Grain merchants, mills and silo operators must sample each truckload before it is tipped. Climbing the body with a hand probe is slow and dangerous, and it seldom reaches the bottom. They need a sampling probe arm that stands beside the weighbridge, takes grain from the full depth of the load and sends it to the laboratory. One operator works it from indoors and can't see into the truck from there.

The maker is a small steel fabricator building to order, one customer at a time. It has no money for moulds or dies, and no machine that takes a whole frame after welding, so large frames come out 2 to 4 mm off size. This is a middle-priced product: price counts, but so does a harvest without stoppages.

| Need | Target or limit |
|---|---|
| Volume | 40 a year |
| Truck | sides up to 3.6 m and floor from 1.4 m above the road; grain up to 1.9 m deep |
| Reach, straight out from the plinth's centre | anywhere from 3.0 to 3.4 m, over that whole height |
| Swing | at least 90° to each side |
| Push into grain | 500 N |
| Force on the truck's floor | never above 1,200 N |
| Carried at the probe | 5 kg of grain and hose |
| Time for one sample | 90 s, rest to rest |
| Plinth (existing) | 1.0 m square, 1.25 m above the road |
| Laboratory lines (existing) | one blowing, one returning; 38 mm bore hose, air at 0.3 bar |
| Supply | 400 V three-phase in a separate cabinet; 24 V DC on the arm |
| Mass on the plinth | 600 kg at most |
| Weather | outdoors, -25 to 50 °C; parked in wind of 30 m/s |
| Emergency stops | ISO 13850, for people on the road and on the plinth |
| Customer's own cabinet | up to 60 kg, hung on the machine |

---

## What the truck asks of the arm

The mouth must rise above 3.6 m, go down to 1.4 m and do both anywhere between 3.0 and 3.4 m out. The worst loads aren't the grain. They are the truck's floor, which stops the probe on the way down, and a caught probe, which stalls the lift on the way up. Both forces need a cap.

## Getting over the side and down to the floor

| Layout | Result |
|---|---|
| Gantry over the lane | Plunges straight, but needs a second foundation and limits truck height |
| Boom with a driven vertical carriage | Plunges straight, but puts over 2 m of rail and a drive at the boom's end |
| **Slewing, lifting, telescopic boom with a hanging probe** | One plinth, three drives; the probe's top moves on an arc |

I take the third. The lift pivot is 3,620 mm above the plinth and the probe's mouth hangs 2,400 mm below its own pivot. Pivot to pivot, the boom runs from 2,405 to 3,625 mm. With the lift going from -32 to +40°, the retracted probe's lowest point travels from 1.19 to 4.0 m above the road.

The arc has a price. With a 3 m boom, plunging from near the top of the load to the floor shifts the probe's pivot about 0.2 m sideways, so the probe can lean about 5° in the grain. The operator can correct this with the telescope.

## Oil or electricity

An electric screw could lift the boom, but a stiff screw needs force sensing to protect the truck's floor. A hydraulic cylinder gets the same cap from a relief valve. The pump, its heated tank and the control valves stand apart from the arm and supply oil at 60 bar.

| Axis | Needed | Available |
|---|---|---|
| Slew | 720 kg m² × 0.26 rad/s ÷ 0.4 s ≈ 470 N m | 590 N m |
| Lift | weight 2.4 + grain drag 0.5 kN × 3.63 m ≈ 4.2 kN m | 50 bar on a 63 mm bore = 15.6 kN; × 0.332 m, the shortest lever, = 5.2 kN m |
| Telescope | slope and pad friction, about 1 kN | 3.8 kN in, 7.5 kN out |

Masses and inertia are estimates. A stop takes less, about 420 N m, because friction in the drive helps.

Lowering is relieved at 10 bar: 1.86 kN × 0.51 m ÷ 2.04 m gives 0.46 kN at the probe. The weight of boom, probe and payload adds about 0.7 kN, so the floor sees some 1.16 kN once the probe stands on it. The blow of landing, at about 0.3 m/s, comes on top. A pressure switch, set lower at 8 bar, ends the plunge. A counterbalance valve on the lift cylinder and a pilot-operated check valve on the extension cylinder hold the load.

## Turning through 220°

A slewing ring would carry the whole overturning moment in one costly bearing. Two flange bearings on a post, about 1.9 m apart, turn a stalled lift's 8.6 kN m into 4.5 kN each. A cylinder on a crank can't comfortably sweep the 180° asked for. A gearmotor does, through a 16B-1 chain from 11 to 23 teeth. It hangs inside the 219 mm column, out of the weather. Its brake holds 430 × 23/11 = 900 N m at the post.

The 8 mm column wall sees about 35 MPa at the foot when the lift stalls (9.4 kN m ÷ 270 cm³). Even if the hand holes halved that section, it would see only about 70 MPa.

## Two thin square tubes

A stalled lift at full reach pulls 2.25 kN across the boom's end.

- Outer boom, 80 × 80 × 5: 7.0 kN m at the cylinder's lugs ÷ 32.9 cm³ = 212 MPa.
- Inner boom, 65 × 65 × 5: 3.4 kN m at the mouth ÷ 20.3 cm³ = 166 MPa.

Both stay below the 355 MPa at which S355 yields; fatigue at the lugs' welds is still to be worked out. At full reach 690 mm of the inner boom stays inside. Eight acetal pads guide it, four at its tail and four in the outer boom's mouth, where they can be replaced from outside.

## Bringing the grain up and along

Air goes down between a 60.3 mm probe tube and a 38 mm sample tube. A sloped lip at the tip turns it inward and up, carrying the grain. At 25 m/s the 35 mm bore needs 24 l/s.

Hose loops long enough for 1,220 mm of travel would snag, so each line telescopes on the boom: a 33.7 mm pipe with a sealed piston slides inside a 43 mm pipe. In the 40 mm outer bore the air slows to about 19 m/s. That is the likeliest place for grain to settle. If it does, the blower must give 31 l/s, for 25 m/s there too. Conductive guide rings and bare hose seats carry static to earth, because grain dust can ignite.

## Frames that come out 2 to 4 mm wrong

No joint relies on a welded width.

- Shim rings under the post bring the two sprockets in line.
- Shims take up most of the 2 mm left on each side of the boom and probe pivots.
- Keepers alone locate the three cylinder pins and the boom's pivot pin; their heads stand 3 mm off.
- The head cover is drawn against one rail. On the other side a screw passes an oversize hole into a post.

The cost is fitting time on every machine.

## Pieces and how they are made

At 40 a year nothing repays tooling.

| Family | Material | Process | What it asks of the shape |
|---|---|---|---|
| Column, post, booms | S355 tube | sawn, drilled or bored | stock sections |
| Plates, cheeks, lugs, gussets | S355 | laser-cut, most of them welded | flat outlines; pin holes reamed in line after welding |
| Head cover | S235 | laser-cut, rolled, welded | one strip and a flat lid |
| Air pipes, probe tubes | stainless 304 | sawn, notched | round stock tube |
| Post's stub shafts, pipe pistons | stainless 304 | turned; keyways milled in the upper stub | two chuckings |
| Pins | C45, zinc plated | turned, milled | simple shoulders |
| Bushes | phosphor bronze | turned | pressed in |
| Pads | acetal | milled from sheet | thickness faced to suit |

Bought parts include the bearings, cylinders, valves, gearmotor, chain, sprockets, cameras, beacon and stop stations.

## Hoses, leads and eyes

One camera stands on the head and one on the boom. Oil hoses and leads from the moving arm enter the column through clamping glands, coil inside for spare length and end at two plates at the foot, one for oil and one for signals. The spare length lets either plate be drawn out for connection. The air loops end at two straight stubs behind the column, where the laboratory's lines go on.

## Assembly and service

1. Weld, ream, paint and press in the bushes.
2. Shim the post and bolt it in sideways with its bearings.
3. Fit sprockets, gearmotor and chain; tension the chain with the jack screw.
4. Slide in the inner boom with its tail pads, then fit the mouth pads, air pipes and extension cylinder.
5. Pin on the boom, lift cylinder and probe; set the lift's switch 2 mm off the boom's side plate with its two nuts.
6. Fit hoses, leads, cover and cameras; bleed the oil and set the pressures.

The pivot pins of boom and cylinders are greased through their ends. Pads are renewed when play reaches 1.5 mm.

## Check against the brief

| Target | Verdict |
|---|---|
| 40 a year | met: no piece needs a mould or die |
| Sides 3.6 m, floor 1.4 m | met: 4.0 and 1.19 m, retracted |
| Grain 1.9 m deep | met: over 2.1 m of probe below the air branch |
| Reach 3.0 to 3.4 m | met: 2.74 to 3.77 m over the whole height |
| Swing 90° each side | met: 110° |
| Push 500 N | to be tested; the hinged probe may tip before the grain steadies it, and would then need a swing lock at the yoke, released once the grain holds it |
| Floor force 1,200 N | not met yet: about 1,160 N calculated with the probe at rest, which leaves no room for the blow. A slower landing or a spring in the yoke must be designed, then tested |
| 5 kg at the probe | met: included in the lift's 4.2 kN m |
| 90 s | to be tested; three full lift strokes, two 90° slews and two telescope strokes take about 65 s |
| Plinth | size met: 750 mm base on 1.0 m. The hold of the M24 anchors in the existing concrete, 160 mm from its edge, is to be calculated |
| Laboratory lines | connections met with 38 mm stubs; conveying at 0.3 bar to be tested |
| Supply | met: everything electrical on the arm runs on 24 V. Common network cameras would need 48 V; these two take 24 V over the spare pairs of their leads. In 50 m of lead, 0.4 A × 8 Ω loses 3.2 V, which leaves 20.8 V for cameras that work from 18 V |
| 600 kg | not shown: about 520 kg, estimated, or 580 kg with the customer's cabinet. The first arm must be weighed with hoses and oil; if it is over, the gussets get thinner |
| -25 to 50 °C | to be tested, seals and cold oil above all |
| Wind 30 m/s | to be tested; about 0.7 kN m against the brake's 0.9 |
| Emergency stops | met on height: about 1.55 m above both plinth and road, where ISO 13850 allows 0.6 to 1.7 m; the stop circuit is to be tested |
| Cabinet 60 kg | met: about 16 MPa if one tab takes all the weight |
| Harvest without stoppages | not shown: the life of pads, pipe seals, chain and welds is open |
| Middle price | not costed |

Lift and telescope have no encoders. Keeping the boom off the truck depends on the operator and the two cameras. That isn't enough while the boom turns, because a low probe could strike a driver on the road. So a safety switch in the far fork cheek blocks the slew until the lift reaches about 32°, where even the retracted probe's mouth is 3.73 m above the road. The mouth passes 3.6 m at 28°, which leaves about 9 mm for errors in the switch's place. The switch closes only with the boom's side plate in front of it, so a broken lead blocks the slew too. It costs one more lead, gland and socket. So far only the operator keeps a low probe from being lowered or telescoped onto someone; the buyer must be asked how the lane is kept clear.

design.py (build123d, millimetres) builds the pieces and their assembly, and ends with product, the parts list, where each made piece names the folder of its shop programs. Part 1 of 3:

FILE: design.py
"""Grain truck sampling probe arm: column, slewing post, telescopic boom and a hanging double-tube probe.

The column stands on the z axis and the boom points along -x.
"""
import math

from build123d import *


# ---------------------------------------------------------------- column
BASE, BASE_T, BASE_CORNER = 750, 12, 30
ANCHOR, ANCHOR_HOLE, ANCHOR_L = 340, 28, 62  # M24 anchors on a 680 square
COL_D, COL_TOP = 219, 3775
COL_WALL = 8
COL_R = COL_D / 2
WELD_PLAY = 0.2  # between a tube and the hole that it is welded in
GUSSET_T, GUSSET_H, GUSSET_FOOT, GUSSET_TOP, GUSSET_SNIPE = 12, 750, 295, 88, 28
SHELF_Z, SHELF_T, SHELF_W, SHELF_X = 1795, 16, 196, -310
BRACKET_H, BRACKET_KNEE, BRACKET_HOLE, BRACKET_HOLE_DROP = 490, 140, 90, 95
REAR_Z, REAR_T, REAR_X, REAR_W = 2320, 6, 335, 200
REAR_GUSSET_L, REAR_GUSSET_H = 170, 110
TAB_ZS, TAB_T, TAB_X = (1182, 1745), 10, 150
GLAND_ZS, GLAND_THREAD, GLAND_PITCH, GLAND_H = (2060, 2160, 3280, 3375), 32, 1.5, 22  # glands clamp the oil hoses at the wall
GLAND_THREAD_L, GLAND_LEAD_UP = 10, 10
LEAD_GLAND_Z, LEAD_GLAND_AZIMUTH, LIFT_LEAD_AZIMUTH, LEAD_GLAND_THREAD = 2970, 45, 85, 12  # for the leads of boom camera and lift switch
BEACON_Z, BEACON_OUT, BEACON_SCREW = 3695, 190, 18
STOP_Z, STOP_AZIMUTH, STOP_SCREW = 1552, -120, 27
PLINTH, ROAD_STOP_UP, ROAD_STOP_AZIMUTH = 1250, 1550, 90  # above the road; ISO 13850 wants a stop button at 600 to 1700
STOP_STATIONS = [(STOP_AZIMUTH, STOP_Z), (ROAD_STOP_AZIMUTH, ROAD_STOP_UP - PLINTH)]
SIGN_Z, SIGN_H, SIGN_ARC = 1800, 225, 94
STUB_X, STUB_Z, STUB_L, STUB_WALL = 145, 2963, 110, 2  # the two air stubs behind the column
STUB_PLATE_Z, STUB_PLATE_W, STUB_PLATE_REACH = 3015, 112, 175
HATCH_ZS, HATCH_D, HATCH_WALL = (230, 440), 114.3, 4  # hand holes for oil and for signals
HATCH_IN, HATCH_OUT, HATCH_FLANGE, HATCH_FLANGE_T, HATCH_PCD = 82, 140, 164, 10, 142
GASKET_T, GASKET_FITTED, PORT_PLATE_T, PORT_PCD, SOCKET_PCD = 2, 1.7, 4, 72, 86
EARTH_Z, WEEP_Z = 100, 30
COIL_R, COIL_TOP, COIL_PITCH, COIL_TURNS = 72, 1380, 360, 2  # 400 mm of spare length in each hose and lead inside the column

# ---------------------------------------------------------------- head and slew drive
POST_X, SLEW = -210, 110
HEAD_R, HEAD_T = 110, 15
HEAD_TOP = COL_TOP + HEAD_T
COVER_TOP, LID_T, SKIRT_T, SKIRT_GAP = 3862, 3, 2, 3
COVER_SCREW, COVER_SCREW_UP = 60, 12
# The cover is screwed to one rail on the near side and, through a wide hole in its lid, to a post on the far side, so nothing has to match its width.
RAIL_L, RAIL_H, RAIL_T = 150, COVER_TOP - LID_T - HEAD_TOP, 10
COVER_POST, COVER_POST_D, COVER_POST_TAP_L, COVER_POST_HOLE = (-90, 94), 16, 14, 11
# Flange bearings: bore, flange, bolt centres, bolt hole, flange thickness, boss, housing height, ring, ring from, ring to, set screw
UCF213 = (65, 187, 149, 19, 22, 160, 50, 82, 5, 70, 10)
UCF210 = (50, 143, 111, 16, 16, 120, 40, 63, 3, 55, 8)
PITCH, ROLLER, TOOTH_W = 25.4, 15.88, 16.2  # chain 16B-1 to ISO 606
LINK_INSIDE, LINK_T, LINK_H, LINK_PIN, LINK_PIN_L = 17.02, 3.5, 21, 8.28, 36
WHEEL_TEETH, PINION_TEETH, CHAIN_LINKS, CHAIN_CENTRES = 23, 11, 34, 210.3
HUB_SCREW_Z, WHEEL_HUB, WHEEL_L, PINION_HUB, PINION_L = -20, 80, 46, 60, 32
MOTOR_X = POST_X + CHAIN_CENTRES
MOTOR_D, MOTOR_PILOT, MOTOR_PCD, MOTOR_TAP_L, MOTOR_L, MOTOR_PORT = 124, 80, 100, 18, 330, 22  # the gearmotor hangs inside the column
SPLINES, SPLINE_ROOT, SPLINE_D, SPLINE_W, END_TAP_L = 8, 32, 38, 6, 26  # its shaft, ISO 14 8 x 32 x 38
MOTOR_PLATE_T, MOTOR_PLATE_FRONT, MOTOR_PLATE_BACK, MOTOR_PLATE_HALF, MOTOR_SLIDE = 12, -62, 76, 99, 4
TENSION_BOLTS = [(x, s * y) for x, y in ((-22, 82), (55, 65)) for s in (-1, 1)]  # outside the chain, so that a socket goes on
JACK_X, JACK_L, JACK_W, JACK_TAP_L = 84, 16, 40, 22
LEAD_X, LEAD_HOLE = -88, 12  # where the leads drop from the head into the column
SECTOR_R, SECTOR_HALF, SECTOR_T, OVERRUN, SECTOR_PCR = 78, 45, 25, 4, 60
SWITCH_ANGLE = 180 - SECTOR_HALF - SLEW
SWITCH_GAP, SWITCH_L, SWITCH_UP, SWITCH_TAB_R, SWITCH_TAB_T = 2, 35, 19, 95, 6

# ---------------------------------------------------------------- post
POST_D, POST_Z0, POST_Z1 = 88.9, 1885, 3708
POST_WALL, POST_SEAT, POST_SEAT_L = 8, 76, 55  # both ends are bored for the stubs
SPIGOT_D, SPIGOT_L, COLLAR_T, WELD_BEVEL = POST_SEAT - 0.1, 50, 6, 4
JOURNAL_PLAY, LEAD_IN = 0.02, 0.5
# The welded column holds shelf and head plate to 4 mm of their distance. So the post stands on a pack of shim rings, chosen to bring the two sprockets in line.
SHIM_T, POST_SHIMS, POST_SHIM_D = 1.5, 3, 85  # DIN 988
POST_PACK = POST_SHIMS * SHIM_T
LOWER_Z, LOWER_SHOULDER = SHELF_Z + UCF213[8] + POST_PACK, SHELF_Z + UCF213[9] + POST_PACK
UPPER_Z = POST_Z1 - SPIGOT_L
SEAT_D, SEAT_Z, STUB_BORE = 45, 3794, 18
SEAT_TOP = SEAT_Z + WHEEL_L
KEY_W, KEY_H, KEY_L, KEY_DEPTH = 14, 9, 40, 5.5  # two keys to DIN 6885 B
KEY_Z, CHAIN_Z = SEAT_TOP - KEY_L / 2, SEAT_TOP - TOOTH_W / 2
LIFT_X, LIFT_Z = -335, 3620
FORK_IN, FORK_T, FORK_H, FORK_NOSE, FORK_BACK = 53, 10, 100, 128, 95
RIB_X, RIB_INSET = -275, 5
LIFT_SWITCH, LIFT_SWITCH_L, LIFT_EAR, LIFT_SEAT_D, LIFT_SEAT = (-100, 107), 60, 32, 24, 3  # seen from the lift axis; the boom's doubler covers the switch from 32 degrees up
FOOT_X, FOOT_Z = -297, 2497  # lower pin of the lift cylinder
CRADLE_Z, CRADLE_T, CRADLE_W, CRADLE_X = 2450, 20, 110, -335

# ---------------------------------------------------------------- boom
OUTER, OUTER_TAIL, MOUTH_X = 80, 35, -2490
INNER, INNER_NOSE_X = 65, -2805
OUTER_WALL, INNER_WALL, INNER_L = 5, 5, 2045  # 210 MPa at the lugs when the lift stalls on its relief valve
CAP_T = 4
DOUBLER_T, DOUBLER_H, DOUBLER_L = 6, 76, 230
BOSS_D, BOSS_WALL, BOSS_L, BOSS_BORE = 48, 7, 98, 36
ROOT_PIN, CYL_PIN, PIN_PLAY, PRESS = 30, 25, 0.05, 0.07
ROOT_HEAD, CYL_HEAD, PIN_HEAD_T, PIN_TAIL = 40, 35, 6, 12
# Welded forks hold their width to 2 mm. So a pin is located by its keeper alone, its head stands off, and shim rings take up the room beside the bushes.
HEAD_GAP, SHIM_ROOM, SHIM_PLAY = 3, 2, 0.2
ROOT_SHIM_D, YOKE_SHIM_D = 42, 35  # DIN 988
KEEPER_L, KEEPER_H, KEEPER_T, KEEPER_SCREW, KEEPER_BITE = 50, 25, 5, 15, 4
GREASE_D, GREASE_TAP_L = 7, 9
LUG_X, LUG_Z, LUG_R, LUG_T, LUG_TOP = -852, 3542, 50, 8, 3725
LUG_OUT = OUTER / 2 + LUG_T
RAM_Z = 3697  # axis of the extension cylinder
PIPE_Y, PIPE_Z, PIPE_LOBE = 26, 3754, 30
PIPE_D, PIPE_WALL, SLIDER_D, SLIDER_L = 38, 1.5, 33.7, 1600  # for hose of 38 bore
OUTER_PIPE_D, OUTER_PIPE_PLAY, OUTER_PIPE_NOSE = 43, 0.6, 12
OUTER_PIPE_BORE = OUTER_PIPE_D - 2 * PIPE_WALL
GUIDE_X, GUIDE_T, GUIDE_SKIRT = -2448, 10, 14
CLAMP_X, CLAMP_T, PIPE_END_X = -832, 10, -768
PIPE_SPIGOT_L, PIPE_SPIGOT_COLLAR, PIPE_SPIGOT_IN = 50, 3, 4
PISTON_D, PISTON_L, PISTON_SOCKET, PISTON_SOCKET_L = 39, 40, 34.1, 6
SEAL_LEAD_ANGLE, PISTON_NOSE, PIPE_MOUTH, PIPE_RELIEF, PIPE_RELIEF_L = 20, 6, 42, 41, 34  # lead-ins for the seals, which are 40.7 across
SEAL_GROOVE, SEAL_Z, SEAL_W, GUIDE_GROOVE, GUIDE_RING_Z, GUIDE_RING_W, GROOVE_PLAY = 35, 12, 4, 37, 21, 6, 0.4
VENT_D, VENT_IN = 4, 28  # in the relief, where the seal passes free
# The pads are faced to suit each pair of tubes, for 0.3 of play over the paint, and renewed at 1.5.
PAD_L, PAD_W, PAD_T, PAD_CORNER = 60, 44, 2.25, 4
MOUTH_PAD_W, PAD_LIP, PAD_EAR, PAD_NOTCH, PAD_RELIEF = 58, 3, 3, 40.6, 2
PAD_KEEPER_L, PAD_KEEPER_W, PAD_KEEPER_T, PAD_KEEPER_DROP, PAD_SCREWS = 22, 40, 2, 6, [(12, -11), (12, 11)]
PAD_SPIGOT, PAD_SPIGOT_PLAY, PAD_SPIGOT_PITCH, PAD_SPIGOT_H, TAIL_PAD_IN = 16, 0.3, 30, 3.5, 40
BULKHEAD_X, BULKHEAD_T, SLEEVE_L = -2760, 10, 48
TIP_X, TIP_Z, CHEEK_R, CHEEK_T = -2920, 3645, 52, 15
RETRACT, STROKE = 180, 1220

# Cylinders: bore, barrel, rod, length to the gland's face, piston, where the bore starts, stroke, height of the port pad, first port
LIFT_RAM = (63, 73, 40, 704, 35, 40, 590, 42, 50)
TELE_RAM = (40, 50, 28, 1689, 40, 40, STROKE, 32, 70)
LIFT_CLOSED = 888
LIFT_SPAN = math.hypot(LUG_X - FOOT_X, LUG_Z - FOOT_Z)
LIFT_DOWN, LIFT_UP = 32, 40  # retracted, the probe's mouth goes from 1.2 to 4.0 m above the road
EYE_D, EYE_W, BALL_D, BALL_W, EYE_NECK = 55, 18, 29, 20, 30  # eyes with spherical bearings GE25
EYE_SPACER_D, EYE_SPACER_WALL, EYE_SPACER_L = 40, 7, 28.5  # they leave 3 mm in the fork
VALVE_L, VALVE_W, VALVE_H, PORT_PITCH, VALVE_SCREW = 90, 40, 22, 60, 12
FLOOR_SWITCH_X, FLOOR_SWITCH_THREAD, FLOOR_SWITCH_THREAD_L, FLOOR_SWITCH_L = -12, 14, 10, 62  # on the lift's valve block
G38, G38_PITCH = 16.66, 1.337  # port thread G3/8

# ---------------------------------------------------------------- probe
YOKE_T, YOKE_DROP, YOKE_NOSE, YOKE_FLANGE_T = 10, 180, 85, 3
HEAD_OUT = INNER / 2 + CHEEK_T
YOKE_IN = HEAD_OUT + SHIM_ROOM + YOKE_FLANGE_T
PROBE_PIN, PROBE_BUSH, PROBE_HEAD, PROBE_FLATS = 25, 30, 40, 36
PROBE_THREAD, PROBE_PITCH, PROBE_THREAD_L, PROBE_RELIEF, PROBE_RELIEF_D = 16, 1.5, 14.5, 3, 13.7
PROBE_JOURNAL = YOKE_FLANGE_T + YOKE_T + 2 * SHIM_ROOM
PROBE_PIN_L = PROBE_JOURNAL + PROBE_THREAD_L
PROBE_D, PROBE_WALL, MOUTH_Z = 60.3, 3, 1245
YOKE_Z = TIP_Z - YOKE_DROP
PROBE_TOP = YOKE_Z + YOKE_T + 3
CORE_Z0, CORE_Z1, SPACER_ZS, SPACER_T = 1330, 3528, (1400, 2400), 2
CORE_RING, CORE_RING_T = 58, 3
NOZZLE_D, NOZZLE_WALL, NOZZLE_H, NOZZLE_CONE = 54, 10, 75, (9, 8)
BRANCH_Z, BRANCH_ANGLE, BRANCH_FROM, BRANCH_TO, BRANCH_BREAK = 3368, 30, 26, 192, 18
HOSE_D, CUFF_L, OIL_HOSE_D, LEAD_D = 44, 45, 14, 5
CLIP_T, CLIP_REACH, LUG_CLIP = 1.2, 10, (32, 166)  # clip for the boom camera's lead

# ---------------------------------------------------------------- cameras
CAM_L, CAM_FOOT_X, CAM_FOOT_DROP = 286, 155, 78
CAM_SCREWS = ((-25, -20), (25, 20))
CAM_SENSOR, CAM_SOCKET_L, CAM_SOCKET_Z, CAM_PLUG_L = (42, 36), 10, -15, 28
TOP_CAM_X = -366
BOOM_CAM, BOOM_CAM_TILT = (-1278, -130, 3612), 34
CAM_BRACKET_T, CAM_BRACKET_BEND, CAM_BRACKET_LEG, CAM_BRACKET_REACH = 3, 3, 44, 38
CAM_BRACKET_X, CAM_BRACKET_KNEE, CAM_BRACKET_NOSE = (-60, 75), 16, 24
CAM_PAD_X, CAM_PAD_DROP, CAM_PAD_PITCH, CAM_PAD_T = 35, 28, 36, 10

S355, S235, STAINLESS, C45 = "structural steel S355", "mild steel S235", "stainless steel 304", "steel C45"
BRONZE, ACETAL, EPDM = "phosphor bronze", "acetal (POM)", "rubber EPDM"

UP = (Align.CENTER, Align.CENTER, Align.MIN)
DOWN = (Align.CENTER, Align.CENTER, Align.MAX)
CUT = Mode.SUBTRACT


def polar(radius, degrees):
    return radius * math.cos(math.radians(degrees)), radius * math.sin(math.radians(degrees))


def square(half):
    return [(x, y) for x in (-half, half) for y in (-half, half)]


def place(at, z, x=None):
    return Plane(origin=at, x_dir=x, z_dir=z).location


def side(x, y, z):
    """A plate that stands along the boom; its thickness runs toward -y."""
    return place((x, y, z), (0, -1, 0), (1, 0, 0))


def across(x, y, z):
    """A plate or pipe that stands across the boom; its z runs toward +x."""
    return place((x, y, z), (1, 0, 0), (0, 1, 0))


def on_column(azimuth, z, radius=COL_R):
    """On the column's skin: z points outward and y up."""
    return place((*polar(radius, azimuth), z), (*polar(1, azimuth), 0), (*polar(1, azimuth + 90), 0))


def rounds(*steps):
    """Cylinders about z, each as (diameter, from, to)."""
    return [Solid.make_cylinder(d / 2, z1 - z0, Plane.XY.offset(z0)) for d, z0, z1 in steps]


def turned(profile):
    """A body of revolution about z from its half section (radius, z)."""
    with BuildPart() as part:
        with BuildSketch(Plane.XZ):
            Polygon(*profile, align=None)
        revolve(axis=Axis.Z)
    return part.part


def tube(d, wall, length):
    with BuildPart() as part:
        with BuildSketch():
            Circle(d / 2)
            Circle(d / 2 - wall, mode=CUT)
        extrude(amount=length)
    return part.part


def corners(sketch, *points):
    return [min(sketch.vertices(), key=lambda v: math.dist((v.X, v.Y), p)) for p in points]


def keeper_holes(pin, at=0):
    """The keeper plate's two screws, below a pin at that height."""
    return [(x, at - pin / 2 + KEEPER_BITE - KEEPER_SCREW) for x in (-KEEPER_SCREW, KEEPER_SCREW)]


# ================================================================ column weldment
ANCHORS = [(x, y) for x in (-ANCHOR, 0, ANCHOR) for y in (-ANCHOR, 0, ANCHOR) if x or y]


def make_base_plate():
    with BuildPart() as part:
        with BuildSketch():
            RectangleRounded(BASE, BASE, BASE_CORNER)
            with Locations(ANCHORS):
                Circle(ANCHOR_HOLE / 2, mode=CUT)
            Circle(30, mode=CUT)  # lets the grout rise
        extrude(amount=BASE_T)
    return part.part


# Holes in the column: diameter, azimuth, height above the floor, offset to the side, pitch if it is tapped
COLUMN_HOLES = [
    *[(GLAND_THREAD, -90, z, 0, GLAND_PITCH) for z in GLAND_ZS],
    *[(LEAD_GLAND_THREAD, azimuth, LEAD_GLAND_Z, 0, GLAND_PITCH) for azimuth in (LEAD_GLAND_AZIMUTH, LIFT_LEAD_AZIMUTH)],
    (LEAD_HOLE, -90, BEACON_Z, 0, None),
    *[(5, -90, BEACON_Z, s * BEACON_SCREW, 0.8) for s in (-1, 1)],
    *[(LEAD_HOLE, azimuth, z, 0, None) for azimuth, z in STOP_STATIONS],
    *[(5, azimuth, z + s * STOP_SCREW, 0, 0.8) for azimuth, z in STOP_STATIONS for s in (-1, 1)],
    *[(HATCH_D + WELD_PLAY, 0, z, 0, None) for z in HATCH_ZS],
    (8, 0, EARTH_Z, 0, 1.25),  # left bare of paint
    (8, 0, WEEP_Z, 0, None),  # lets water out above the grout
]


def make_column():
    with BuildPart() as part:
        add(tube(COL_D, COL_WALL, COL_TOP - BASE_T))
        for d, azimuth, z, offset, _ in COLUMN_HOLES:
            with Locations(on_column(azimuth, z - BASE_T) * Pos(offset, 0, 1)):
                Cylinder(d / 2, COL_R / 2, align=DOWN, mode=CUT)
    return part.part


def make_gusset():
    with BuildPart() as part:
        with BuildSketch() as plan:
            Polygon((GUSSET_SNIPE, 0), (GUSSET_FOOT, 0), (GUSSET_TOP, GUSSET_H), (0, GUSSET_H), (0, GUSSET_SNIPE), align=None)
            fillet(corners(plan, (GUSSET_TOP, GUSSET_H)), 30)
        extrude(amount=GUSSET_T)
    return part.part


def make_bearing_shelf():
    """Its origin is on the slew axis."""
    back = -POST_X - 62
    with BuildPart() as part:
        with BuildSketch() as plan:
            with Locations((SHELF_X - POST_X, 0)):
                Rectangle(back + POST_X - SHELF_X, SHELF_W, align=(Align.MIN, Align.CENTER))
            fillet(plan.vertices().group_by(Axis.X)[0], 15)
            with Locations((-POST_X, 0)):
                Circle(COL_R + 0.2, mode=CUT)
            with Locations(square(UCF213[2] / 2)):
                Circle(8, mode=CUT)  # M16, for a UCF213
            with Locations((0, 30)):
                Circle(10, mode=CUT)  # drain
        extrude(amount=SHELF_T)
    return part.part


def make_shelf_bracket():
    reach = -SHELF_X - COL_R
    with BuildPart() as part:
        with BuildSketch() as plan:
            Polygon((0, 0), (-reach, 0), (-reach, -BRACKET_KNEE), (-8, -BRACKET_H), (0, -BRACKET_H), align=None)
            fillet(corners(plan, (-reach, -BRACKET_KNEE)), 60)
            with Locations((POST_X + COL_R, -BRACKET_HOLE_DROP)):
                Circle(BRACKET_HOLE / 2, mode=CUT)
        extrude(amount=GUSSET_T)
    return part.part


def saddle_plate(reach, thickness, holes, hole=11, width=REAR_W, corner=10):
    """A level plate that hugs the back of the column; its origin is on the column's axis."""
    with BuildPart() as part:
        with BuildSketch() as plan:
            with Locations((60, 0)):
                Rectangle(reach - 60, width, align=(Align.MIN, Align.CENTER))
            fillet(plan.vertices().group_by(Axis.X)[-1], corner)
            Circle(COL_R + 0.2, mode=CUT)
            with Locations(holes):
                Circle(hole / 2, mode=CUT)
        extrude(amount=thickness)
    return part.part


def make_stub_plate():
    return saddle_plate(STUB_PLATE_REACH, REAR_T, [(STUB_X, y) for y in (-PIPE_Y, PIPE_Y)], PIPE_D + 2 * WELD_PLAY, STUB_PLATE_W, PIPE_LOBE)


def make_rear_shelf():  # the holes here and in the tabs are for the customer's blower and cabinet
    return saddle_plate(REAR_X, REAR_T, [(x, y) for x in (TAB_X, REAR_X - 30) for y in (-70, 70)])


def make_cabinet_tab():
    return saddle_plate(TAB_X, TAB_T, [(TAB_X - 22, y) for y in (-70, 70)])


def make_rear_gusset():
    with BuildPart() as part:
        with BuildSketch():
            Polygon((0, 0), (0, -REAR_GUSSET_H), (6, -REAR_GUSSET_H), (REAR_GUSSET_L, -6), (REAR_GUSSET_L, 0), align=None)
        extrude(amount=REAR_T)
    return part.part


def make_hatch_neck():
    return tube(HATCH_D, HATCH_WALL, HATCH_OUT - HATCH_FLANGE_T / 2 - HATCH_IN)


HATCH_SCREWS = [polar(HATCH_PCD / 2, a) for a in range(45, 360, 90)]
PORTS = [polar(PORT_PCD / 2, a) for a in range(0, 360, 60)]
SOCKETS = [*[polar(SOCKET_PCD / 2, 90 + k * 360 / 8) for k in range(8)], (0, 0)]
CAMERA_SOCKETS = (6, 7)  # these two are X-coded


def hatch_disc(thickness, screw_hole, hole, places):
    with BuildPart() as part:
        with BuildSketch():
            Circle(HATCH_FLANGE / 2)
            with Locations(HATCH_SCREWS):
                Circle(screw_hole / 2, mode=CUT)
            with Locations(places):
                Circle(hole / 2, mode=CUT)
        extrude(amount=thickness)
    return part.part


def make_hatch_flange():
    return hatch_disc(HATCH_FLANGE_T, 6, HATCH_D + WELD_PLAY, [(0, 0)])


def make_hatch_gasket():
    return hatch_disc(GASKET_T, 6.6, HATCH_D + WELD_PLAY, [(0, 0)])


def make_port_plate():  # six M16 bulkhead unions
    return hatch_disc(PORT_PLATE_T, 6.6, 16.5, PORTS)


def make_socket_plate():  # nine M16 panel sockets
    return hatch_disc(PORT_PLATE_T, 6.6, 16.5, SOCKETS)


def make_air_stub():
    """A straight coupling between the boom's hose below and the site's line above; a rod goes right through it."""
    return tube(PIPE_D, STUB_WALL, STUB_L)


# ================================================================ head
MOTOR_SCREWS = [(CHAIN_CENTRES + x, y) for x, y in TENSION_BOLTS]
MOTOR_BOLTS = [polar(MOTOR_PCD / 2, a) for a in range(30, 360, 60)]


def make_head_plate():
    """Its origin is on the slew axis. The post slides in through the open slot."""
    with BuildPart() as part:
        with BuildSketch():
            with Locations((-POST_X / 2, 0)):
                SlotCenterToCenter(-POST_X, 2 * HEAD_R)
            with Locations((-HEAD_R / 2, 0)):
                SlotCenterToCenter(HEAD_R, UCF210[0] + 6, mode=CUT)
            with Locations((CHAIN_CENTRES, 0)):
                Circle(MOTOR_D / 2 + MOTOR_SLIDE + 2, mode=CUT)  # passes the motor
            with Locations((LEAD_X - POST_X + 20, 0)):
                SlotCenterToCenter(40, 26, mode=CUT)  # way for the leads
            with Locations(square(UCF210[2] / 2)):
                Circle(7, mode=CUT)  # M14, for a UCF210
            with Locations(MOTOR_SCREWS):
                Circle(6, mode=CUT)  # M12
        extrude(amount=HEAD_T)
    return part.part


def make_cover_rail():
    with BuildPart() as part:
        with BuildSketch() as plan:
            Rectangle(RAIL_L, RAIL_H, align=(Align.CENTER, Align.MIN))
            fillet(plan.vertices().group_by(Axis.Y)[-1], 4)
            with Locations((-COVER_SCREW, COVER_SCREW_UP), (COVER_SCREW, COVER_SCREW_UP)):
                Circle(3, mode=CUT)  # M6
        extrude(amount=RAIL_T)
    return part.part


def make_cover_post():
    with BuildPart() as part:
        Cylinder(COVER_POST_D / 2, RAIL_H, align=UP)
        add(rounds((6, RAIL_H - COVER_POST_TAP_L, RAIL_H), (5, RAIL_H - COVER_POST_TAP_L - 4, RAIL_H)), mode=CUT)  # M6
    return part.part


def make_slew_stop():
    half = SWITCH_ANGLE - OVERRUN
    with BuildPart() as part:
        with BuildSketch():
            Polygon(polar(48, -half), polar(SECTOR_R, -half), polar(SECTOR_R, half), polar(48, half), align=None)
        extrude(amount=SECTOR_T)
    return part.part


def make_switch_tab():
    with BuildPart() as part:
        with BuildSketch() as plan:
            Rectangle(28, SWITCH_UP + 12, align=(Align.CENTER, Align.MIN))
            fillet(plan.vertices().group_by(Axis.Y)[-1], 5)
            with Locations((0, SWITCH_UP)):
                Circle(6.25, mode=CUT)
        extrude(amount=SWITCH_TAB_T)
    return part.part


SECTOR_SCREWS = [polar(SECTOR_PCR, a) for a in (-28, 0, 28)]


def make_stop_sector():  # bolted under the slew sprocket, it passes the limit switches and meets the slew stop
    with BuildPart() as part:
        with BuildSketch():
            Circle(SECTOR_R)
            Polygon((0, 0), polar(2 * SECTOR_R, -SECTOR_HALF), polar(2 * SECTOR_R, SECTOR_HALF), align=None, mode=Mode.INTERSECT)
            Circle(WHEEL_HUB / 2 + 0.5, mode=CUT)
            with Locations(SECTOR_SCREWS):
                Circle(5, mode=CUT)  # M10
        extrude(amount=SECTOR_T)
    return part.part


def make_motor_plate():  # the jack screw draws it back along its slots to tension the chain
    half = [(MOTOR_PLATE_FRONT, 45), (-45, MOTOR_PLATE_HALF), (0, MOTOR_PLATE_HALF), (MOTOR_PLATE_BACK, MOTOR_PLATE_BACK + 2)]
    with BuildPart() as part:
        with BuildSketch() as plan:
            Polygon(*[(x, -y) for x, y in half], *reversed(half), align=None)
            fillet(plan.vertices(), 16)
            Circle(MOTOR_PILOT / 2 + 0.15, mode=CUT)  # the gearmotor's pilot
            with Locations(MOTOR_BOLTS):
                Circle(5.5, mode=CUT)
            with Locations(TENSION_BOLTS):
                SlotCenterToCenter(2 * MOTOR_SLIDE, 13, mode=CUT)
        extrude(amount=MOTOR_PLATE_T)
        with Locations(across(MOTOR_PLATE_BACK, 0, MOTOR_PLATE_T / 2)):
            Cylinder(3, JACK_TAP_L, align=DOWN, mode=CUT)  # M6
            Cylinder(2.5, JACK_TAP_L + 4, align=DOWN, mode=CUT)
    return part.part


def make_jack_block():
    with BuildPart() as part:
        with BuildSketch():
            RectangleRounded(JACK_L, JACK_W, 3, align=(Align.MIN, Align.CENTER))
        extrude(amount=MOTOR_PLATE_T)
        with Locations(across(0, 0, MOTOR_PLATE_T / 2)):
            Cylinder(3.3, JACK_L, align=UP, mode=CUT)
    return part.part


SKIRT_R, SKIRT_H = HEAD_R + SKIRT_GAP, COVER_TOP - LID_T - COL_TOP
SKIRT_SCREW_UP = HEAD_T + COVER_SCREW_UP
TOP_LEAD_X = TOP_CAM_X + CAM_L + 8


def make_cover_skirt():
    """One strip, with its seam welded on the far side; its origin is on the column's axis."""
    with BuildPart() as part:
        with BuildSketch():
            with Locations((POST_X / 2, 0)):
                SlotCenterToCenter(-POST_X, 2 * (SKIRT_R + SKIRT_T))
                SlotCenterToCenter(-POST_X, 2 * SKIRT_R, mode=CUT)
        extrude(amount=SKIRT_H)
        with Locations([side(POST_X / 2 + s * COVER_SCREW, 0, SKIRT_SCREW_UP) for s in (-1, 1)]):
            Cylinder(3.75, 2 * SKIRT_R, align=UP, mode=CUT)
    return part.part


def make_cover_lid():
    """Its origin is on the column's axis."""
    with BuildPart() as part:
        with BuildSketch():
            with Locations((POST_X / 2, 0)):
                SlotCenterToCenter(-POST_X, 2 * (SKIRT_R + SKIRT_T))
            with Locations([(TOP_CAM_X + CAM_FOOT_X + x, y) for x, y in CAM_SCREWS]):
                Circle(3.3, mode=CUT)
            with Locations((TOP_LEAD_X, 0)):
                Circle(LEAD_HOLE / 2, mode=CUT)
            with Locations(COVER_POST):
                Circle(COVER_POST_HOLE / 2, mode=CUT)
        extrude(amount=LID_T)
    return part.part


# ================================================================ post weldment
def make_post():
    length, r = POST_Z1 - POST_Z0, POST_SEAT / 2
    seat = turned([(0, 0), (r + LEAD_IN, 0), (r, LEAD_IN), (r, POST_SEAT_L), (0, POST_SEAT_L + 0.6 * r)])
    with BuildPart() as part:
        add(tube(POST_D, POST_WALL, length))
        with Locations(Location(), place((0, 0, length), (0, 0, -1))):
            add(seat, mode=CUT)
    return part.part


# Each stub's collar seats on the end of the post, and is bevelled for the weld.
def lower_stub_profile():
    journal, shoulder, collar = (UCF213[0] - JOURNAL_PLAY) / 2, LOWER_SHOULDER - LOWER_Z, POST_Z0 - LOWER_Z
    end = collar + SPIGOT_L
    return [(journal - 1, 0), (journal, 1), (journal, shoulder), (POST_D / 2 - 1, shoulder), (POST_D / 2, shoulder + 1), (POST_D / 2, collar - WELD_BEVEL),
            (POST_D / 2 - WELD_BEVEL, collar), (SPIGOT_D / 2, collar), (SPIGOT_D / 2, end - 1), (SPIGOT_D / 2 - 1, end)]


def upper_stub_profile():
    journal, seat, step, end = (UCF210[0] - JOURNAL_PLAY) / 2, (SEAT_D - JOURNAL_PLAY) / 2, SEAT_Z - UPPER_Z, SEAT_TOP - UPPER_Z
    collar = SPIGOT_L + COLLAR_T
    return [(SPIGOT_D / 2 - 1, 0), (SPIGOT_D / 2, 1), (SPIGOT_D / 2, SPIGOT_L), (POST_D / 2 - WELD_BEVEL, SPIGOT_L), (POST_D / 2, SPIGOT_L + WELD_BEVEL),
            (POST_D / 2, collar), (journal, collar), (journal, step - 1), (journal - 1, step), (seat, step), (seat, end - 1), (seat - 1, end)]


def stub_shaft(profile, bore=0):
    return turned([(bore / 2, 0), *profile, (bore / 2, profile[-1][1])])


def make_lower_stub():  # the bore vents and drains the post
    return stub_shaft(lower_stub_profile(), STUB_BORE)


def make_upper_stub():
    with BuildPart() as part:
        add(stub_shaft(upper_stub_profile()))
        with BuildSketch(*[Plane(Rot(Z=a) * Plane.YZ.offset(SEAT_D / 2 - KEY_DEPTH).location) for a in (0, 180)]):
            with Locations((0, KEY_Z - UPPER_Z)):
                SlotCenterToCenter(KEY_L, KEY_W, rotation=90)
        extrude(amount=KEY_H, mode=CUT)
    return part.part


def fork_cheek(tapped):
    with BuildPart() as part:
        with BuildSketch() as plan:
            with Locations((-FORK_NOSE, 0)):
                Rectangle(FORK_NOSE + FORK_BACK, FORK_H, align=(Align.MIN, Align.CENTER))
            fillet(plan.vertices().group_by(Axis.X)[0], 8)
            if tapped:
                with Locations(LIFT_SWITCH):  # an ear for the lift switch
                    Circle(LIFT_EAR / 2)
                    Rectangle(LIFT_EAR, LIFT_SWITCH[1], align=(Align.CENTER, Align.MAX))
                    Circle(6.25, mode=CUT)
                with Locations(keeper_holes(ROOT_PIN)):
                    Circle(3, mode=CUT)  # M6
        extrude(amount=FORK_T)
        with Locations((0, 0, FORK_T)):
            CounterSinkHole(ROOT_PIN / 2, ROOT_PIN / 2 + LEAD_IN, counter_sink_angle=90)
        if tapped:
            with Locations((*LIFT_SWITCH, FORK_T)):
                Cylinder(LIFT_SEAT_D / 2, LIFT_SEAT, align=DOWN, mode=CUT)  # sinks the switch's inner nut, clear of the boom
    return part.part


def make_near_fork_cheek():
    return fork_cheek(False)


def make_far_fork_cheek():
    return fork_cheek(True)


def post_saddle(x0, x1, width, thickness):
    """A level plate that hugs the front of the post; its origin is on the slew axis."""
    with BuildPart() as part:
        with BuildSketch():
            with Locations((x0 - POST_X, 0)):
                Rectangle(x1 - x0, width, align=(Align.MIN, Align.CENTER))
            Circle(POST_D / 2 + 0.15, mode=CUT)
        extrude(amount=thickness)
    return part.part


def make_fork_rib():
    return post_saddle(RIB_X, LIFT_X + FORK_BACK, 2 * FORK_IN, FORK_T)


def make_cylinder_cradle():
    return post_saddle(CRADLE_X, POST_X - 8, CRADLE_W, CRADLE_T)


def cradle_cheek(tapped):
    nose, drop = FOOT_X - CRADLE_X - 3, FOOT_Z - CRADLE_Z
    back = POST_X - FOOT_X - math.sqrt((POST_D / 2 + 0.15) ** 2 - (OUTER / 2) ** 2)
    with BuildPart() as part:
        with BuildSketch() as plan:
            Polygon((-nose, -drop), (back, -drop), (back, nose), (-nose, nose), align=None)
            fillet(corners(plan, (-nose, nose)), nose)
            if tapped:
                with Locations(keeper_holes(CYL_PIN)):
                    Circle(3, mode=CUT)  # M6
        extrude(amount=LUG_T)
        with Locations((0, 0, LUG_T)):
            CounterSinkHole(CYL_PIN / 2, CYL_PIN / 2 + LEAD_IN, counter_sink_angle=90)
    return part.part


def make_near_cradle_cheek():
    return cradle_cheek(False)


def make_far_cradle_cheek():
    return cradle_cheek(True)


# ================================================================ pins and bushes
ROOT_GRIP, CYL_GRIP = 2 * (FORK_IN + FORK_T) + HEAD_GAP, 2 * LUG_OUT + HEAD_GAP  # from the head to the keeper


def pin_profile(d, head, grip):
    r, end = (d - PIN_PLAY) / 2, -grip - PIN_TAIL
    return [(r - 1, end), (r, end + 1), (r, 0), (head / 2, 0), (head / 2, PIN_HEAD_T - 1), (head / 2 - 1, PIN_HEAD_T)]


def keeper_slot(grip):
    """From and to, along the pin."""
    return -grip - KEEPER_T - 0.5, -grip + 0.5


def fork_middle(grip):
    """Along the pin."""
    return -(grip + HEAD_GAP) / 2


def pivot_pin(d, head, grip):
    end, middle, (z0, z1) = -grip - PIN_TAIL, fork_middle(grip), keeper_slot(grip)
    with BuildPart() as part:
        add(turned([(0, end), *pin_profile(d, head, grip), (0, PIN_HEAD_T)]))
        with Locations((0, KEEPER_BITE - d / 2 + 0.2, z0)):
            Box(d, d, z1 - z0, align=(Align.CENTER, Align.MAX, Align.MIN), mode=CUT)  # for the keeper plate
        add(rounds((GREASE_D, end, middle + 4), (8, end, end + GREASE_TAP_L)), mode=CUT)  # grease way, M8 x 1
        with Locations(side(0, 0, middle)):
            Cylinder(2, d, align=UP, mode=CUT)
    return part.part


def make_root_pin():
    return pivot_pin(ROOT_PIN, ROOT_HEAD, ROOT_GRIP)


def make_cylinder_pin():
    return pivot_pin(CYL_PIN, CYL_HEAD, CYL_GRIP)


def make_keeper_plate():
    with BuildPart() as part:
        with BuildSketch():
            RectangleRounded(KEEPER_L, KEEPER_H, 3, align=(Align.CENTER, Align.MAX))
            with Locations((-KEEPER_SCREW, -KEEPER_SCREW), (KEEPER_SCREW, -KEEPER_SCREW)):
                Circle(3.5, mode=CUT)
        extrude(amount=KEEPER_T)
    return part.part


def make_eye_spacer():
    """Two of them hold a cylinder's spherical eye in the middle of its pin."""
    return tube(EYE_SPACER_D, EYE_SPACER_WALL, EYE_SPACER_L)


def probe_pin_profile():
    r = (PROBE_PIN - PIN_PLAY) / 2
    return [(PROBE_RELIEF_D / 2, -PROBE_PIN_L), (PROBE_THREAD / 2, 1.2 - PROBE_PIN_L), (PROBE_THREAD / 2, -PROBE_JOURNAL),
            (r - LEAD_IN, -PROBE_JOURNAL), (r, LEAD_IN - PROBE_JOURNAL), (r, 0), (PROBE_HEAD / 2, 0), (PROBE_HEAD / 2, PIN_HEAD_T - 1), (PROBE_HEAD / 2 - 1, PIN_HEAD_T)]


def make_probe_pin():
    """A shoulder pin, drawn tight against the head cheek with thread lock. It ends inside the cheek, clear of the sample hose."""
    with BuildPart() as part:
        add(turned([(0, -PROBE_PIN_L), *probe_pin_profile(), (0, PIN_HEAD_T)]))
        with Locations((0, 0, -PROBE_JOURNAL - PROBE_RELIEF)):
            add(tube(PROBE_PIN, (PROBE_PIN - PROBE_RELIEF_D) / 2, PROBE_RELIEF), mode=CUT)
        Box(PROBE_FLATS, 2 * PROBE_HEAD, 4 * PROBE_PIN_L, mode=Mode.INTERSECT)  # spanner flats
    return part.part


# Bushes: bore, outside, length under the flange, flange, flange thickness. Pressing closes the bores by 0.06; the yoke's two pins need room to be out of line.
ROOT_BUSH = (ROOT_PIN + 0.1, BOSS_BORE + PRESS, 30, 46, FORK_IN - SHIM_ROOM - BOSS_L / 2)
YOKE_BUSH = (PROBE_PIN + 0.25, PROBE_BUSH + PRESS, YOKE_T, 40, YOKE_FLANGE_T)


def bush_profile(bore, outside, length, flange, thickness):
    return [(outside / 2 - 0.5, -length), (outside / 2, 1 - length), (outside / 2, 0), (flange / 2, 0), (flange / 2, thickness)]


def flanged_bush(bore, outside, length, flange, thickness):
    return turned([(bore / 2, 0.5 - length), (bore / 2 + 0.5, -length), *bush_profile(bore, outside, length, flange, thickness), (bore / 2, thickness)])


def make_root_bush():
    return flanged_bush(*ROOT_BUSH)


def make_yoke_bush():
    return flanged_bush(*YOKE_BUSH)


def make_shim(pin, outside):  # chosen from 0.5 to 3 thick, for 0.5 to 1 of end play in the joint
    return tube(outside, (outside - pin - SHIM_PLAY) / 2, SHIM_T)


def make_post_shim():  # the pack is made up from 0 to 9 thick in steps of 0.5, to the column as measured
    return make_shim(UCF213[0], POST_SHIM_D)


# ================================================================ outer boom
FACES = (0, 90, 180, 270)


def box_tube(size, wall, x0, x1):
    with BuildPart() as part:
        with BuildSketch(Plane.YZ.offset(x0)):
            RectangleRounded(size, size, 2 * wall)
            RectangleRounded(size - 2 * wall, size - 2 * wall, wall, mode=CUT)
        extrude(amount=x1 - x0)
    return part.part


def end_cap(size, wall):
    """Covers half of the tube's wall, which leaves a corner for the weld."""
    with BuildPart() as part:
        with BuildSketch():
            RectangleRounded(size - wall, size - wall, 1.5 * wall)
            with Locations((0, 10 - size / 2)):
                Circle(3, mode=CUT)  # drain
        extrude(amount=CAP_T)
    return part.part


def make_root_cap():
    return end_cap(OUTER, OUTER_WALL)


def make_outer_boom():
    """Telescoping tube, sold with its inside seam removed. Its origin is on the lift axis."""
    mouth = MOUTH_X - LIFT_X
    with BuildPart() as part:
        add(box_tube(OUTER, OUTER_WALL, mouth, OUTER_TAIL))
        with Locations(side(0, 0, 0)):
            Cylinder((BOSS_D + WELD_PLAY) / 2, 2 * OUTER, mode=CUT)
        with Locations([Rot(X=a) * Pos(mouth + x, y, 0) for a in FACES[:2] for x, y in PAD_SCREWS]):
            Cylinder(2.5, 2 * OUTER, mode=CUT)  # M5, for the pad keepers
    return part.part


def make_root_doubler():
    with BuildPart() as part:
        with BuildSketch():
            with Locations((OUTER_TAIL, 0)):
                RectangleRounded(DOUBLER_L + OUTER_TAIL, DOUBLER_H, 16, align=(Align.MAX, Align.CENTER))
        extrude(amount=DOUBLER_T)
        with Locations((0, 0, DOUBLER_T)):
            CounterSinkHole((BOSS_D + WELD_PLAY) / 2, (BOSS_D + WELD_PLAY) / 2 + WELD_BEVEL, counter_sink_angle=90)  # takes the boss's weld
    return part.part


def make_root_boss():
    r = BOSS_BORE / 2
    return turned([(r, LEAD_IN), (r + LEAD_IN, 0), (BOSS_D / 2, 0), (BOSS_D / 2, BOSS_L), (r + LEAD_IN, BOSS_L), (r, BOSS_L - LEAD_IN)])


def lug_plate(tapped):
    """Takes the lift cylinder's rod below the boom and the extension cylinder's foot above it."""
    with BuildPart() as part:
        with BuildSketch() as plan:
            Circle(LUG_R)
            Rectangle(2 * LUG_R, LUG_TOP - LUG_Z, align=(Align.CENTER, Align.MIN))
            fillet(plan.vertices().group_by(Axis.Y)[-1], 10)
            if tapped:
                with Locations(keeper_holes(CYL_PIN) + keeper_holes(CYL_PIN, RAM_Z - LUG_Z)):
                    Circle(3, mode=CUT)  # M6
                with Locations(LUG_CLIP):
                    Circle(2.5, mode=CUT)  # M5
        extrude(amount=LUG_T)
        with Locations((0, 0, LUG_T), (0, RAM_Z - LUG_Z, LUG_T)):
            CounterSinkHole(CYL_PIN / 2, CYL_PIN / 2 + LEAD_IN, counter_sink_angle=90)
    return part.part


def make_near_lug_plate():
    return lug_plate(False)


def make_far_lug_plate():
    return lug_plate(True)


def pipe_plate(lower_edge, hole):
    """The outline of a plate that carries both air pipes; its origin lies between them. lower_edge: the right half, from the middle up."""
    half = PIPE_Y + PIPE_LOBE
    right = [*lower_edge, (half, PIPE_LOBE)]
    with BuildSketch() as plan:
        Polygon(*right, *[(-y, z) for y, z in reversed(right)], align=None)
        fillet(plan.vertices().group_by(Axis.Y)[-1], PIPE_LOBE - 2)
        with Locations((-PIPE_Y, 0), (PIPE_Y, 0)):
            Circle(hole / 2, mode=CUT)
    return plan.sketch


def make_guide_plate():
    half, seat = PIPE_Y + PIPE_LOBE, LIFT_Z + OUTER / 2 - PIPE_Z
    outline = pipe_plate([(OUTER / 2 + 0.2, seat), (OUTER / 2 + 0.2, seat - GUIDE_SKIRT), (half - 6, seat - GUIDE_SKIRT), (half, seat + 25)], OUTER_PIPE_D + OUTER_PIPE_PLAY)
    with BuildPart() as part:
        with BuildSketch() as plan:
            add(outline)
            fillet(corners(plan, (-OUTER / 2, seat), (OUTER / 2, seat)), 2 * OUTER_WALL)
            with Locations((0, RAM_Z - PIPE_Z)):
                Circle(TELE_RAM[1] / 2 + 1, mode=CUT)
        extrude(amount=GUIDE_T)
    return part.part


def make_pipe_clamp_plate():
    outline = pipe_plate([(PIPE_Y + PIPE_LOBE, LUG_TOP - PIPE_Z)], OUTER_PIPE_D + OUTER_PIPE_PLAY)
    with BuildPart() as part:
        extrude(outline, amount=CLAMP_T)
        with Locations([place((y, 0, CLAMP_T / 2), (0, 1, 0)) for y in (-PIPE_Y, PIPE_Y)]):
            Cylinder(3, 2 * PIPE_LOBE, align=UP, mode=CUT)  # M6
    return part.part


PIPE_START_X, PIPE_TAIL_X = GUIDE_X - OUTER_PIPE_NOSE, PIPE_END_X - PIPE_SPIGOT_L


SEAL_LEAD = math.tan(math.radians(SEAL_LEAD_ANGLE))


def pipe_mouth_profile():
    """A cone gathers the guide ring, a relief carries the seal past the vent, and a second cone closes its lips."""
    mouth, relief, bore = PIPE_MOUTH / 2, PIPE_RELIEF / 2, OUTER_PIPE_BORE / 2
    return [(mouth, 0), (relief, (mouth - relief) / SEAL_LEAD), (relief, PIPE_RELIEF_L), (bore, PIPE_RELIEF_L + (relief - bore) / SEAL_LEAD)]


def make_outer_pipe():
    """Seamless tube with a polished bore, in which the sliding pipe's piston runs."""
    mouth = pipe_mouth_profile()
    with BuildPart() as part:
        add(tube(OUTER_PIPE_D, PIPE_WALL, PIPE_TAIL_X - PIPE_START_X))
        add(turned([(0, 0), *mouth, (0, mouth[-1][1])]), mode=CUT)
        with Locations(side(0, 0, VENT_IN)):
            Cylinder(VENT_D / 2, OUTER_PIPE_D, align=UP, mode=CUT)  # vents and drains the room in front of the piston
    return part.part


def pipe_spigot_profile():
    register, collar, hose = OUTER_PIPE_BORE / 2 - 0.15, OUTER_PIPE_D / 2, PIPE_D / 2
    return [(register, -PIPE_SPIGOT_IN), (register, 0), (collar, 0), (collar, PIPE_SPIGOT_COLLAR), (hose, PIPE_SPIGOT_COLLAR), (hose, PIPE_SPIGOT_L - 2), (hose - 1, PIPE_SPIGOT_L)]


def pipe_spigot_bore():
    bore = PIPE_D / 2 - STUB_WALL
    return [(bore, PIPE_SPIGOT_L), (bore, 2 * PIPE_SPIGOT_IN), (bore + 2, -PIPE_SPIGOT_IN)]


def make_pipe_spigot():  # funnels the outer pipe down to the hose; it stays bare for the hose's earth wire
    return turned(pipe_spigot_profile() + pipe_spigot_bore())


def make_mouth_pad():
    """Its lip is shut in between the end of the outer boom and the pad keeper; an ear on each side of the keeper centres it."""
    with BuildPart() as part:
        Box(PAD_L, MOUTH_PAD_W, PAD_T, align=(Align.MIN, Align.CENTER, Align.MIN))
        with BuildSketch():
            Rectangle(PAD_LIP + PAD_EAR, MOUTH_PAD_W, align=(Align.MAX, Align.CENTER))
            with Locations((-PAD_LIP, 0)):
                Rectangle(PAD_EAR, PAD_NOTCH, align=(Align.MAX, Align.CENTER), mode=CUT)
                with GridLocations(0, PAD_NOTCH - 2 * PAD_RELIEF, 1, 2):
                    Circle(PAD_RELIEF, mode=CUT)
        extrude(amount=PAD_T + PAD_LIP)
    return part.part


def make_pad_keeper():  # its origin is on the outer boom's face, at the mouth
    t, front = PAD_KEEPER_T, -PAD_LIP - PAD_KEEPER_T
    with BuildPart() as part:
        with BuildSketch(Plane.XZ) as section:
            Polygon((PAD_KEEPER_L, 0), (PAD_KEEPER_L, t), (front, t), (front, -PAD_KEEPER_DROP), (-PAD_LIP, -PAD_KEEPER_DROP), (-PAD_LIP, 0), align=None)
            fillet(corners(section, (-PAD_LIP, 0)), t)
            fillet(corners(section, (front, t)), 2 * t)
        extrude(amount=PAD_KEEPER_W / 2, both=True)
        with Locations(PAD_SCREWS):
            Cylinder(2.75, t, align=UP, mode=CUT)
    return part.part


def make_tail_pad():  # its spigots sit in the wall of the inner boom
    with BuildPart() as part:
        with BuildSketch():
            RectangleRounded(PAD_L, PAD_W, PAD_CORNER)
        extrude(amount=PAD_T)
        with Locations([(s * PAD_SPIGOT_PITCH / 2, 0, PAD_T) for s in (-1, 1)]):
            Cylinder((PAD_SPIGOT - PAD_SPIGOT_PLAY) / 2, PAD_SPIGOT_H, align=UP)
    return part.part

CAM_PAD_SCREWS = [(s * CAM_PAD_PITCH / 2, 0) for s in (-1, 1)]


def make_camera_pad():
    with BuildPart() as part:
        with BuildSketch():
            RectangleRounded(60, 26, 6)
            with Locations(CAM_PAD_SCREWS):
                Circle(3, mode=CUT)  # M6
        extrude(amount=CAM_PAD_T)
    return part.part


CAM_LEG_Y = -BOOM_CAM[1] - OUTER / 2 - CAM_PAD_T


def make_camera_bracket():
    """Its origin is under the middle of the camera's foot; the leg hangs toward the boom."""
    t, r, (x0, x1) = CAM_BRACKET_T, CAM_BRACKET_BEND, CAM_BRACKET_X
    with BuildPart() as part:
        with BuildSketch(Plane.YZ.offset(x0)) as section:
            Polygon((-CAM_BRACKET_REACH, 0), (-CAM_BRACKET_REACH, -t), (CAM_LEG_Y - t, -t), (CAM_LEG_Y - t, -CAM_BRACKET_LEG),
                    (CAM_LEG_Y, -CAM_BRACKET_LEG), (CAM_LEG_Y, 0), align=None)
            fillet(corners(section, (CAM_LEG_Y - t, -t)), r)
            fillet(corners(section, (CAM_LEG_Y, 0)), r + t)
        extrude(amount=x1 - x0)
        with BuildSketch(Plane.XZ):
            Polygon((x0, -CAM_BRACKET_KNEE), (x0, -CAM_BRACKET_LEG), (0, -CAM_BRACKET_LEG), (x0 + CAM_BRACKET_NOSE, -CAM_BRACKET_KNEE), align=None)
            with Locations((x0 + CAM_BRACKET_NOSE, -CAM_BRACKET_KNEE)):
                Circle(CAM_BRACKET_NOSE, mode=CUT)  # leaves the leg's round nose
        extrude(amount=-CAM_LEG_Y, mode=CUT)
        with Locations(CAM_SCREWS):
            Cylinder(3.3, 4 * t, mode=CUT)
        with Locations([side(CAM_PAD_X + x, CAM_LEG_Y, -CAM_PAD_DROP) for x, _ in CAM_PAD_SCREWS]):
            Cylinder(3.3, 4 * t, mode=CUT)
    return part.part


# ================================================================ inner boom
TAIL_SPIGOTS = [INNER_L - TAIL_PAD_IN + s * PAD_SPIGOT_PITCH / 2 for s in (-1, 1)]


def make_inner_boom():
    with BuildPart() as part:
        add(box_tube(INNER, INNER_WALL, 0, INNER_L))
        with Locations([Rot(X=a) * Pos(x, 0, 0) for a in FACES[:2] for x in TAIL_SPIGOTS]):
            Cylinder(PAD_SPIGOT / 2, 2 * INNER, mode=CUT)
    return part.part


def make_boom_cap():
    return end_cap(INNER, INNER_WALL)


def make_head_cheek():
    with BuildPart() as part:
        with BuildSketch():
            Circle(CHEEK_R)
            Rectangle(BULKHEAD_X + BULKHEAD_T - TIP_X, 2 * CHEEK_R, align=(Align.MIN, Align.CENTER))
        extrude(amount=CHEEK_T)
        with Locations((0, 0, CHEEK_T)):
            CounterSinkHole(PROBE_THREAD / 2, PROBE_THREAD / 2 + LEAD_IN, counter_sink_angle=90)  # M16 x 1.5
    return part.part


def make_bulkhead():
    half, seat, ledge = PIPE_Y + PIPE_LOBE, LIFT_Z + INNER / 2 - PIPE_Z, TIP_Z + CHEEK_R - PIPE_Z
    outline = pipe_plate([(INNER / 2, seat), (INNER / 2, ledge), (INNER / 2 + CHEEK_T, ledge), (half, -PIPE_LOBE)], SLIDER_D + 0.3)
    with BuildPart() as part:
        with BuildSketch():
            add(outline)
            with Locations((0, RAM_Z - PIPE_Z)):
                Circle(8.75, mode=CUT)  # the rod's M16 end aligns itself before its nut is tightened
        extrude(amount=BULKHEAD_T)
    return part.part


def make_sliding_pipe():
    return tube(SLIDER_D, PIPE_WALL, SLIDER_L)


def piston_profile():
    r = PISTON_D / 2
    return [(r - 1.5, 0), (r, PISTON_SOCKET_L), (r, PISTON_L - PISTON_NOSE), (r - PISTON_NOSE * SEAL_LEAD, PISTON_L)]


def piston_bore():
    bore = SLIDER_D / 2 - PIPE_WALL
    return [(bore + 1.4, PISTON_L), (bore, PISTON_L - 7), (bore, PISTON_SOCKET_L), (PISTON_SOCKET / 2, PISTON_SOCKET_L), (PISTON_SOCKET / 2, 0)]


# Grooves: diameter, from, width
PISTON_GROOVES = [(SEAL_GROOVE, SEAL_Z, SEAL_W + GROOVE_PLAY), (GUIDE_GROOVE, GUIDE_RING_Z, GUIDE_RING_W + GROOVE_PLAY)]


def make_pipe_piston():
    """Guides and seals the sliding pipe's tail in the bare bore of the outer pipe, so that no paint lies in the line. Its nose finds the pipe's mouth."""
    with BuildPart() as part:
        add(turned(piston_profile() + piston_bore()))
        for d, z, width in PISTON_GROOVES:
            with Locations((0, 0, z)):
                add(tube(PISTON_D + 2, (PISTON_D + 2 - d) / 2, width), mode=CUT)
    return part.part


def make_hose_sleeve():  # brings the sliding pipe up to the hose's bore; it stays bare for the hose's earth wire
    return tube(PIPE_D, STUB_WALL, SLEEVE_L)


# ================================================================ probe
def make_yoke_cheek():
    with BuildPart() as part:
        with BuildSketch():
            Circle(CHEEK_R)
            Rectangle(2 * CHEEK_R, YOKE_DROP, align=(Align.CENTER, Align.MAX))
        extrude(amount=YOKE_T)
        with Locations((0, 0, YOKE_T)):
            CounterSinkHole(PROBE_BUSH / 2, PROBE_BUSH / 2 + LEAD_IN, counter_sink_angle=90)
    return part.part


def make_yoke_plate():
    """The probe tube passes through it and is welded round the outside; the air branch lies in its notch."""
    with BuildPart() as part:
        with BuildSketch() as plan:
            with Locations((CHEEK_R, 0)):
                Rectangle(CHEEK_R + YOKE_NOSE, 2 * YOKE_IN, align=(Align.MAX, Align.CENTER))
            fillet(plan.vertices().group_by(Axis.X)[0], 8)
            Circle(PROBE_D / 2 + WELD_PLAY, mode=CUT)
            Rectangle(YOKE_NOSE, PIPE_D + 0.6, align=(Align.MAX, Align.CENTER), mode=CUT)
        extrude(amount=YOKE_T)
    return part.part


def make_core_ring():  # carries the sample tube and shuts the gap round it
    return tube(CORE_RING, (CORE_RING - PIPE_D - WELD_PLAY) / 2, CORE_RING_T)


def mitre():
    """What the 45 degree cut through the origin leaves; the mouth looks away from the column."""
    return Plane((0, 0, 0), z_dir=(1, 0, 1))


def make_probe_tube():
    """Its origin is the middle of the mouth."""
    with BuildPart() as part:
        with Locations((0, 0, -PROBE_D)):
            add(tube(PROBE_D, PROBE_WALL, PROBE_TOP - MOUTH_Z + PROBE_D))
        split(bisect_by=mitre())
        with Locations(Pos(0, 0, BRANCH_Z - MOUTH_Z) * Rot(Y=-BRANCH_ANGLE) * Pos(0, 0, BRANCH_BREAK)):
            Cylinder(PIPE_D / 2 - PIPE_WALL, BRANCH_TO, align=UP, mode=CUT)
    return part.part


def make_air_branch():
    """Its origin is where its axis meets the probe's."""
    with BuildPart() as part:
        with Locations((0, 0, BRANCH_FROM)):
            add(tube(PIPE_D, PIPE_WALL, BRANCH_TO - BRANCH_FROM))
        with Locations(Rot(Y=BRANCH_ANGLE)):
            Cylinder((PROBE_D + WELD_PLAY) / 2, 2 * BRANCH_TO, mode=CUT)
    return part.part


def make_sample_tube():
    return tube(PIPE_D, PIPE_WALL, CORE_Z1 - CORE_Z0)


def make_tube_spacer():  # centres the sample tube and lets the air pass
    with BuildPart() as part:
        with BuildSketch():
            Circle(PIPE_D / 2 + 2.5)
            with PolarLocations(0, 3):
                Rectangle(PROBE_D, 5, align=(Align.MIN, Align.CENTER))
            Circle(PROBE_D / 2 - PROBE_WALL - 0.3, mode=Mode.INTERSECT)
            Circle(PIPE_D / 2 + 0.15, mode=CUT)
        extrude(amount=SPACER_T)
    return part.part


def make_probe_tip():
    """Its top rises to a lip under the sample tube, and so throws the air from the outer gap inward and up."""
    bore, (flare, depth) = NOZZLE_D / 2 - NOZZLE_WALL, NOZZLE_CONE
    with BuildPart() as part:
        add(turned([(bore, -NOZZLE_D), (NOZZLE_D / 2, -NOZZLE_D), (NOZZLE_D / 2, NOZZLE_H - depth), (NOZZLE_D / 2 - flare, NOZZLE_H), (bore, NOZZLE_H)]))
        split(bisect_by=mitre())
    return part.part


# ================================================================ bought: slew bearings and drive
def bearing_housing(bore, flange, centres, hole, flange_t, boss, height, ring, ring_from, ring_to, screw):
    middle = 0.6 * height
    with BuildPart() as part:
        with BuildSketch():
            RectangleRounded(flange, flange, (flange - centres) / 2)
            with Locations(square(centres / 2)):
                Circle(hole / 2, mode=CUT)
        extrude(amount=flange_t)
        Cylinder(boss / 2, height, align=UP)
        fillet(part.edges().group_by(Axis.Z)[-1], 4)
        fillet([e for e in part.edges().filter_by(GeomType.CIRCLE).filter_by_position(Axis.Z, flange_t, flange_t) if math.isclose(e.radius, boss / 2)], boss / 20)
        add(rounds((ring + 0.4, 0, height), (ring + 20.06, middle - 10.03, middle + 10.03)), mode=CUT)
    return part.part


def bearing_insert(bore, flange, centres, hole, flange_t, boss, height, ring, ring_from, ring_to, screw):
    """The inner ring with its balls."""
    middle = 0.6 * height
    with BuildPart() as part:
        add(rounds((ring, ring_from, ring_to), (ring + 20, middle - 10, middle + 10)))
        add(rounds((bore, ring_from, ring_to)), mode=CUT)
        with Locations(insert_screws(height, ring_to)):
            Cylinder(screw / 2, ring, align=UP, mode=CUT)
    return part.part


def insert_screws(height, ring_to):
    return [place((0, 0, (height + ring_to) / 2), (*polar(1, a), 0)) for a in (120, 240)]


def pitch_radius(teeth):
    return PITCH / 2 / math.sin(math.pi / teeth)
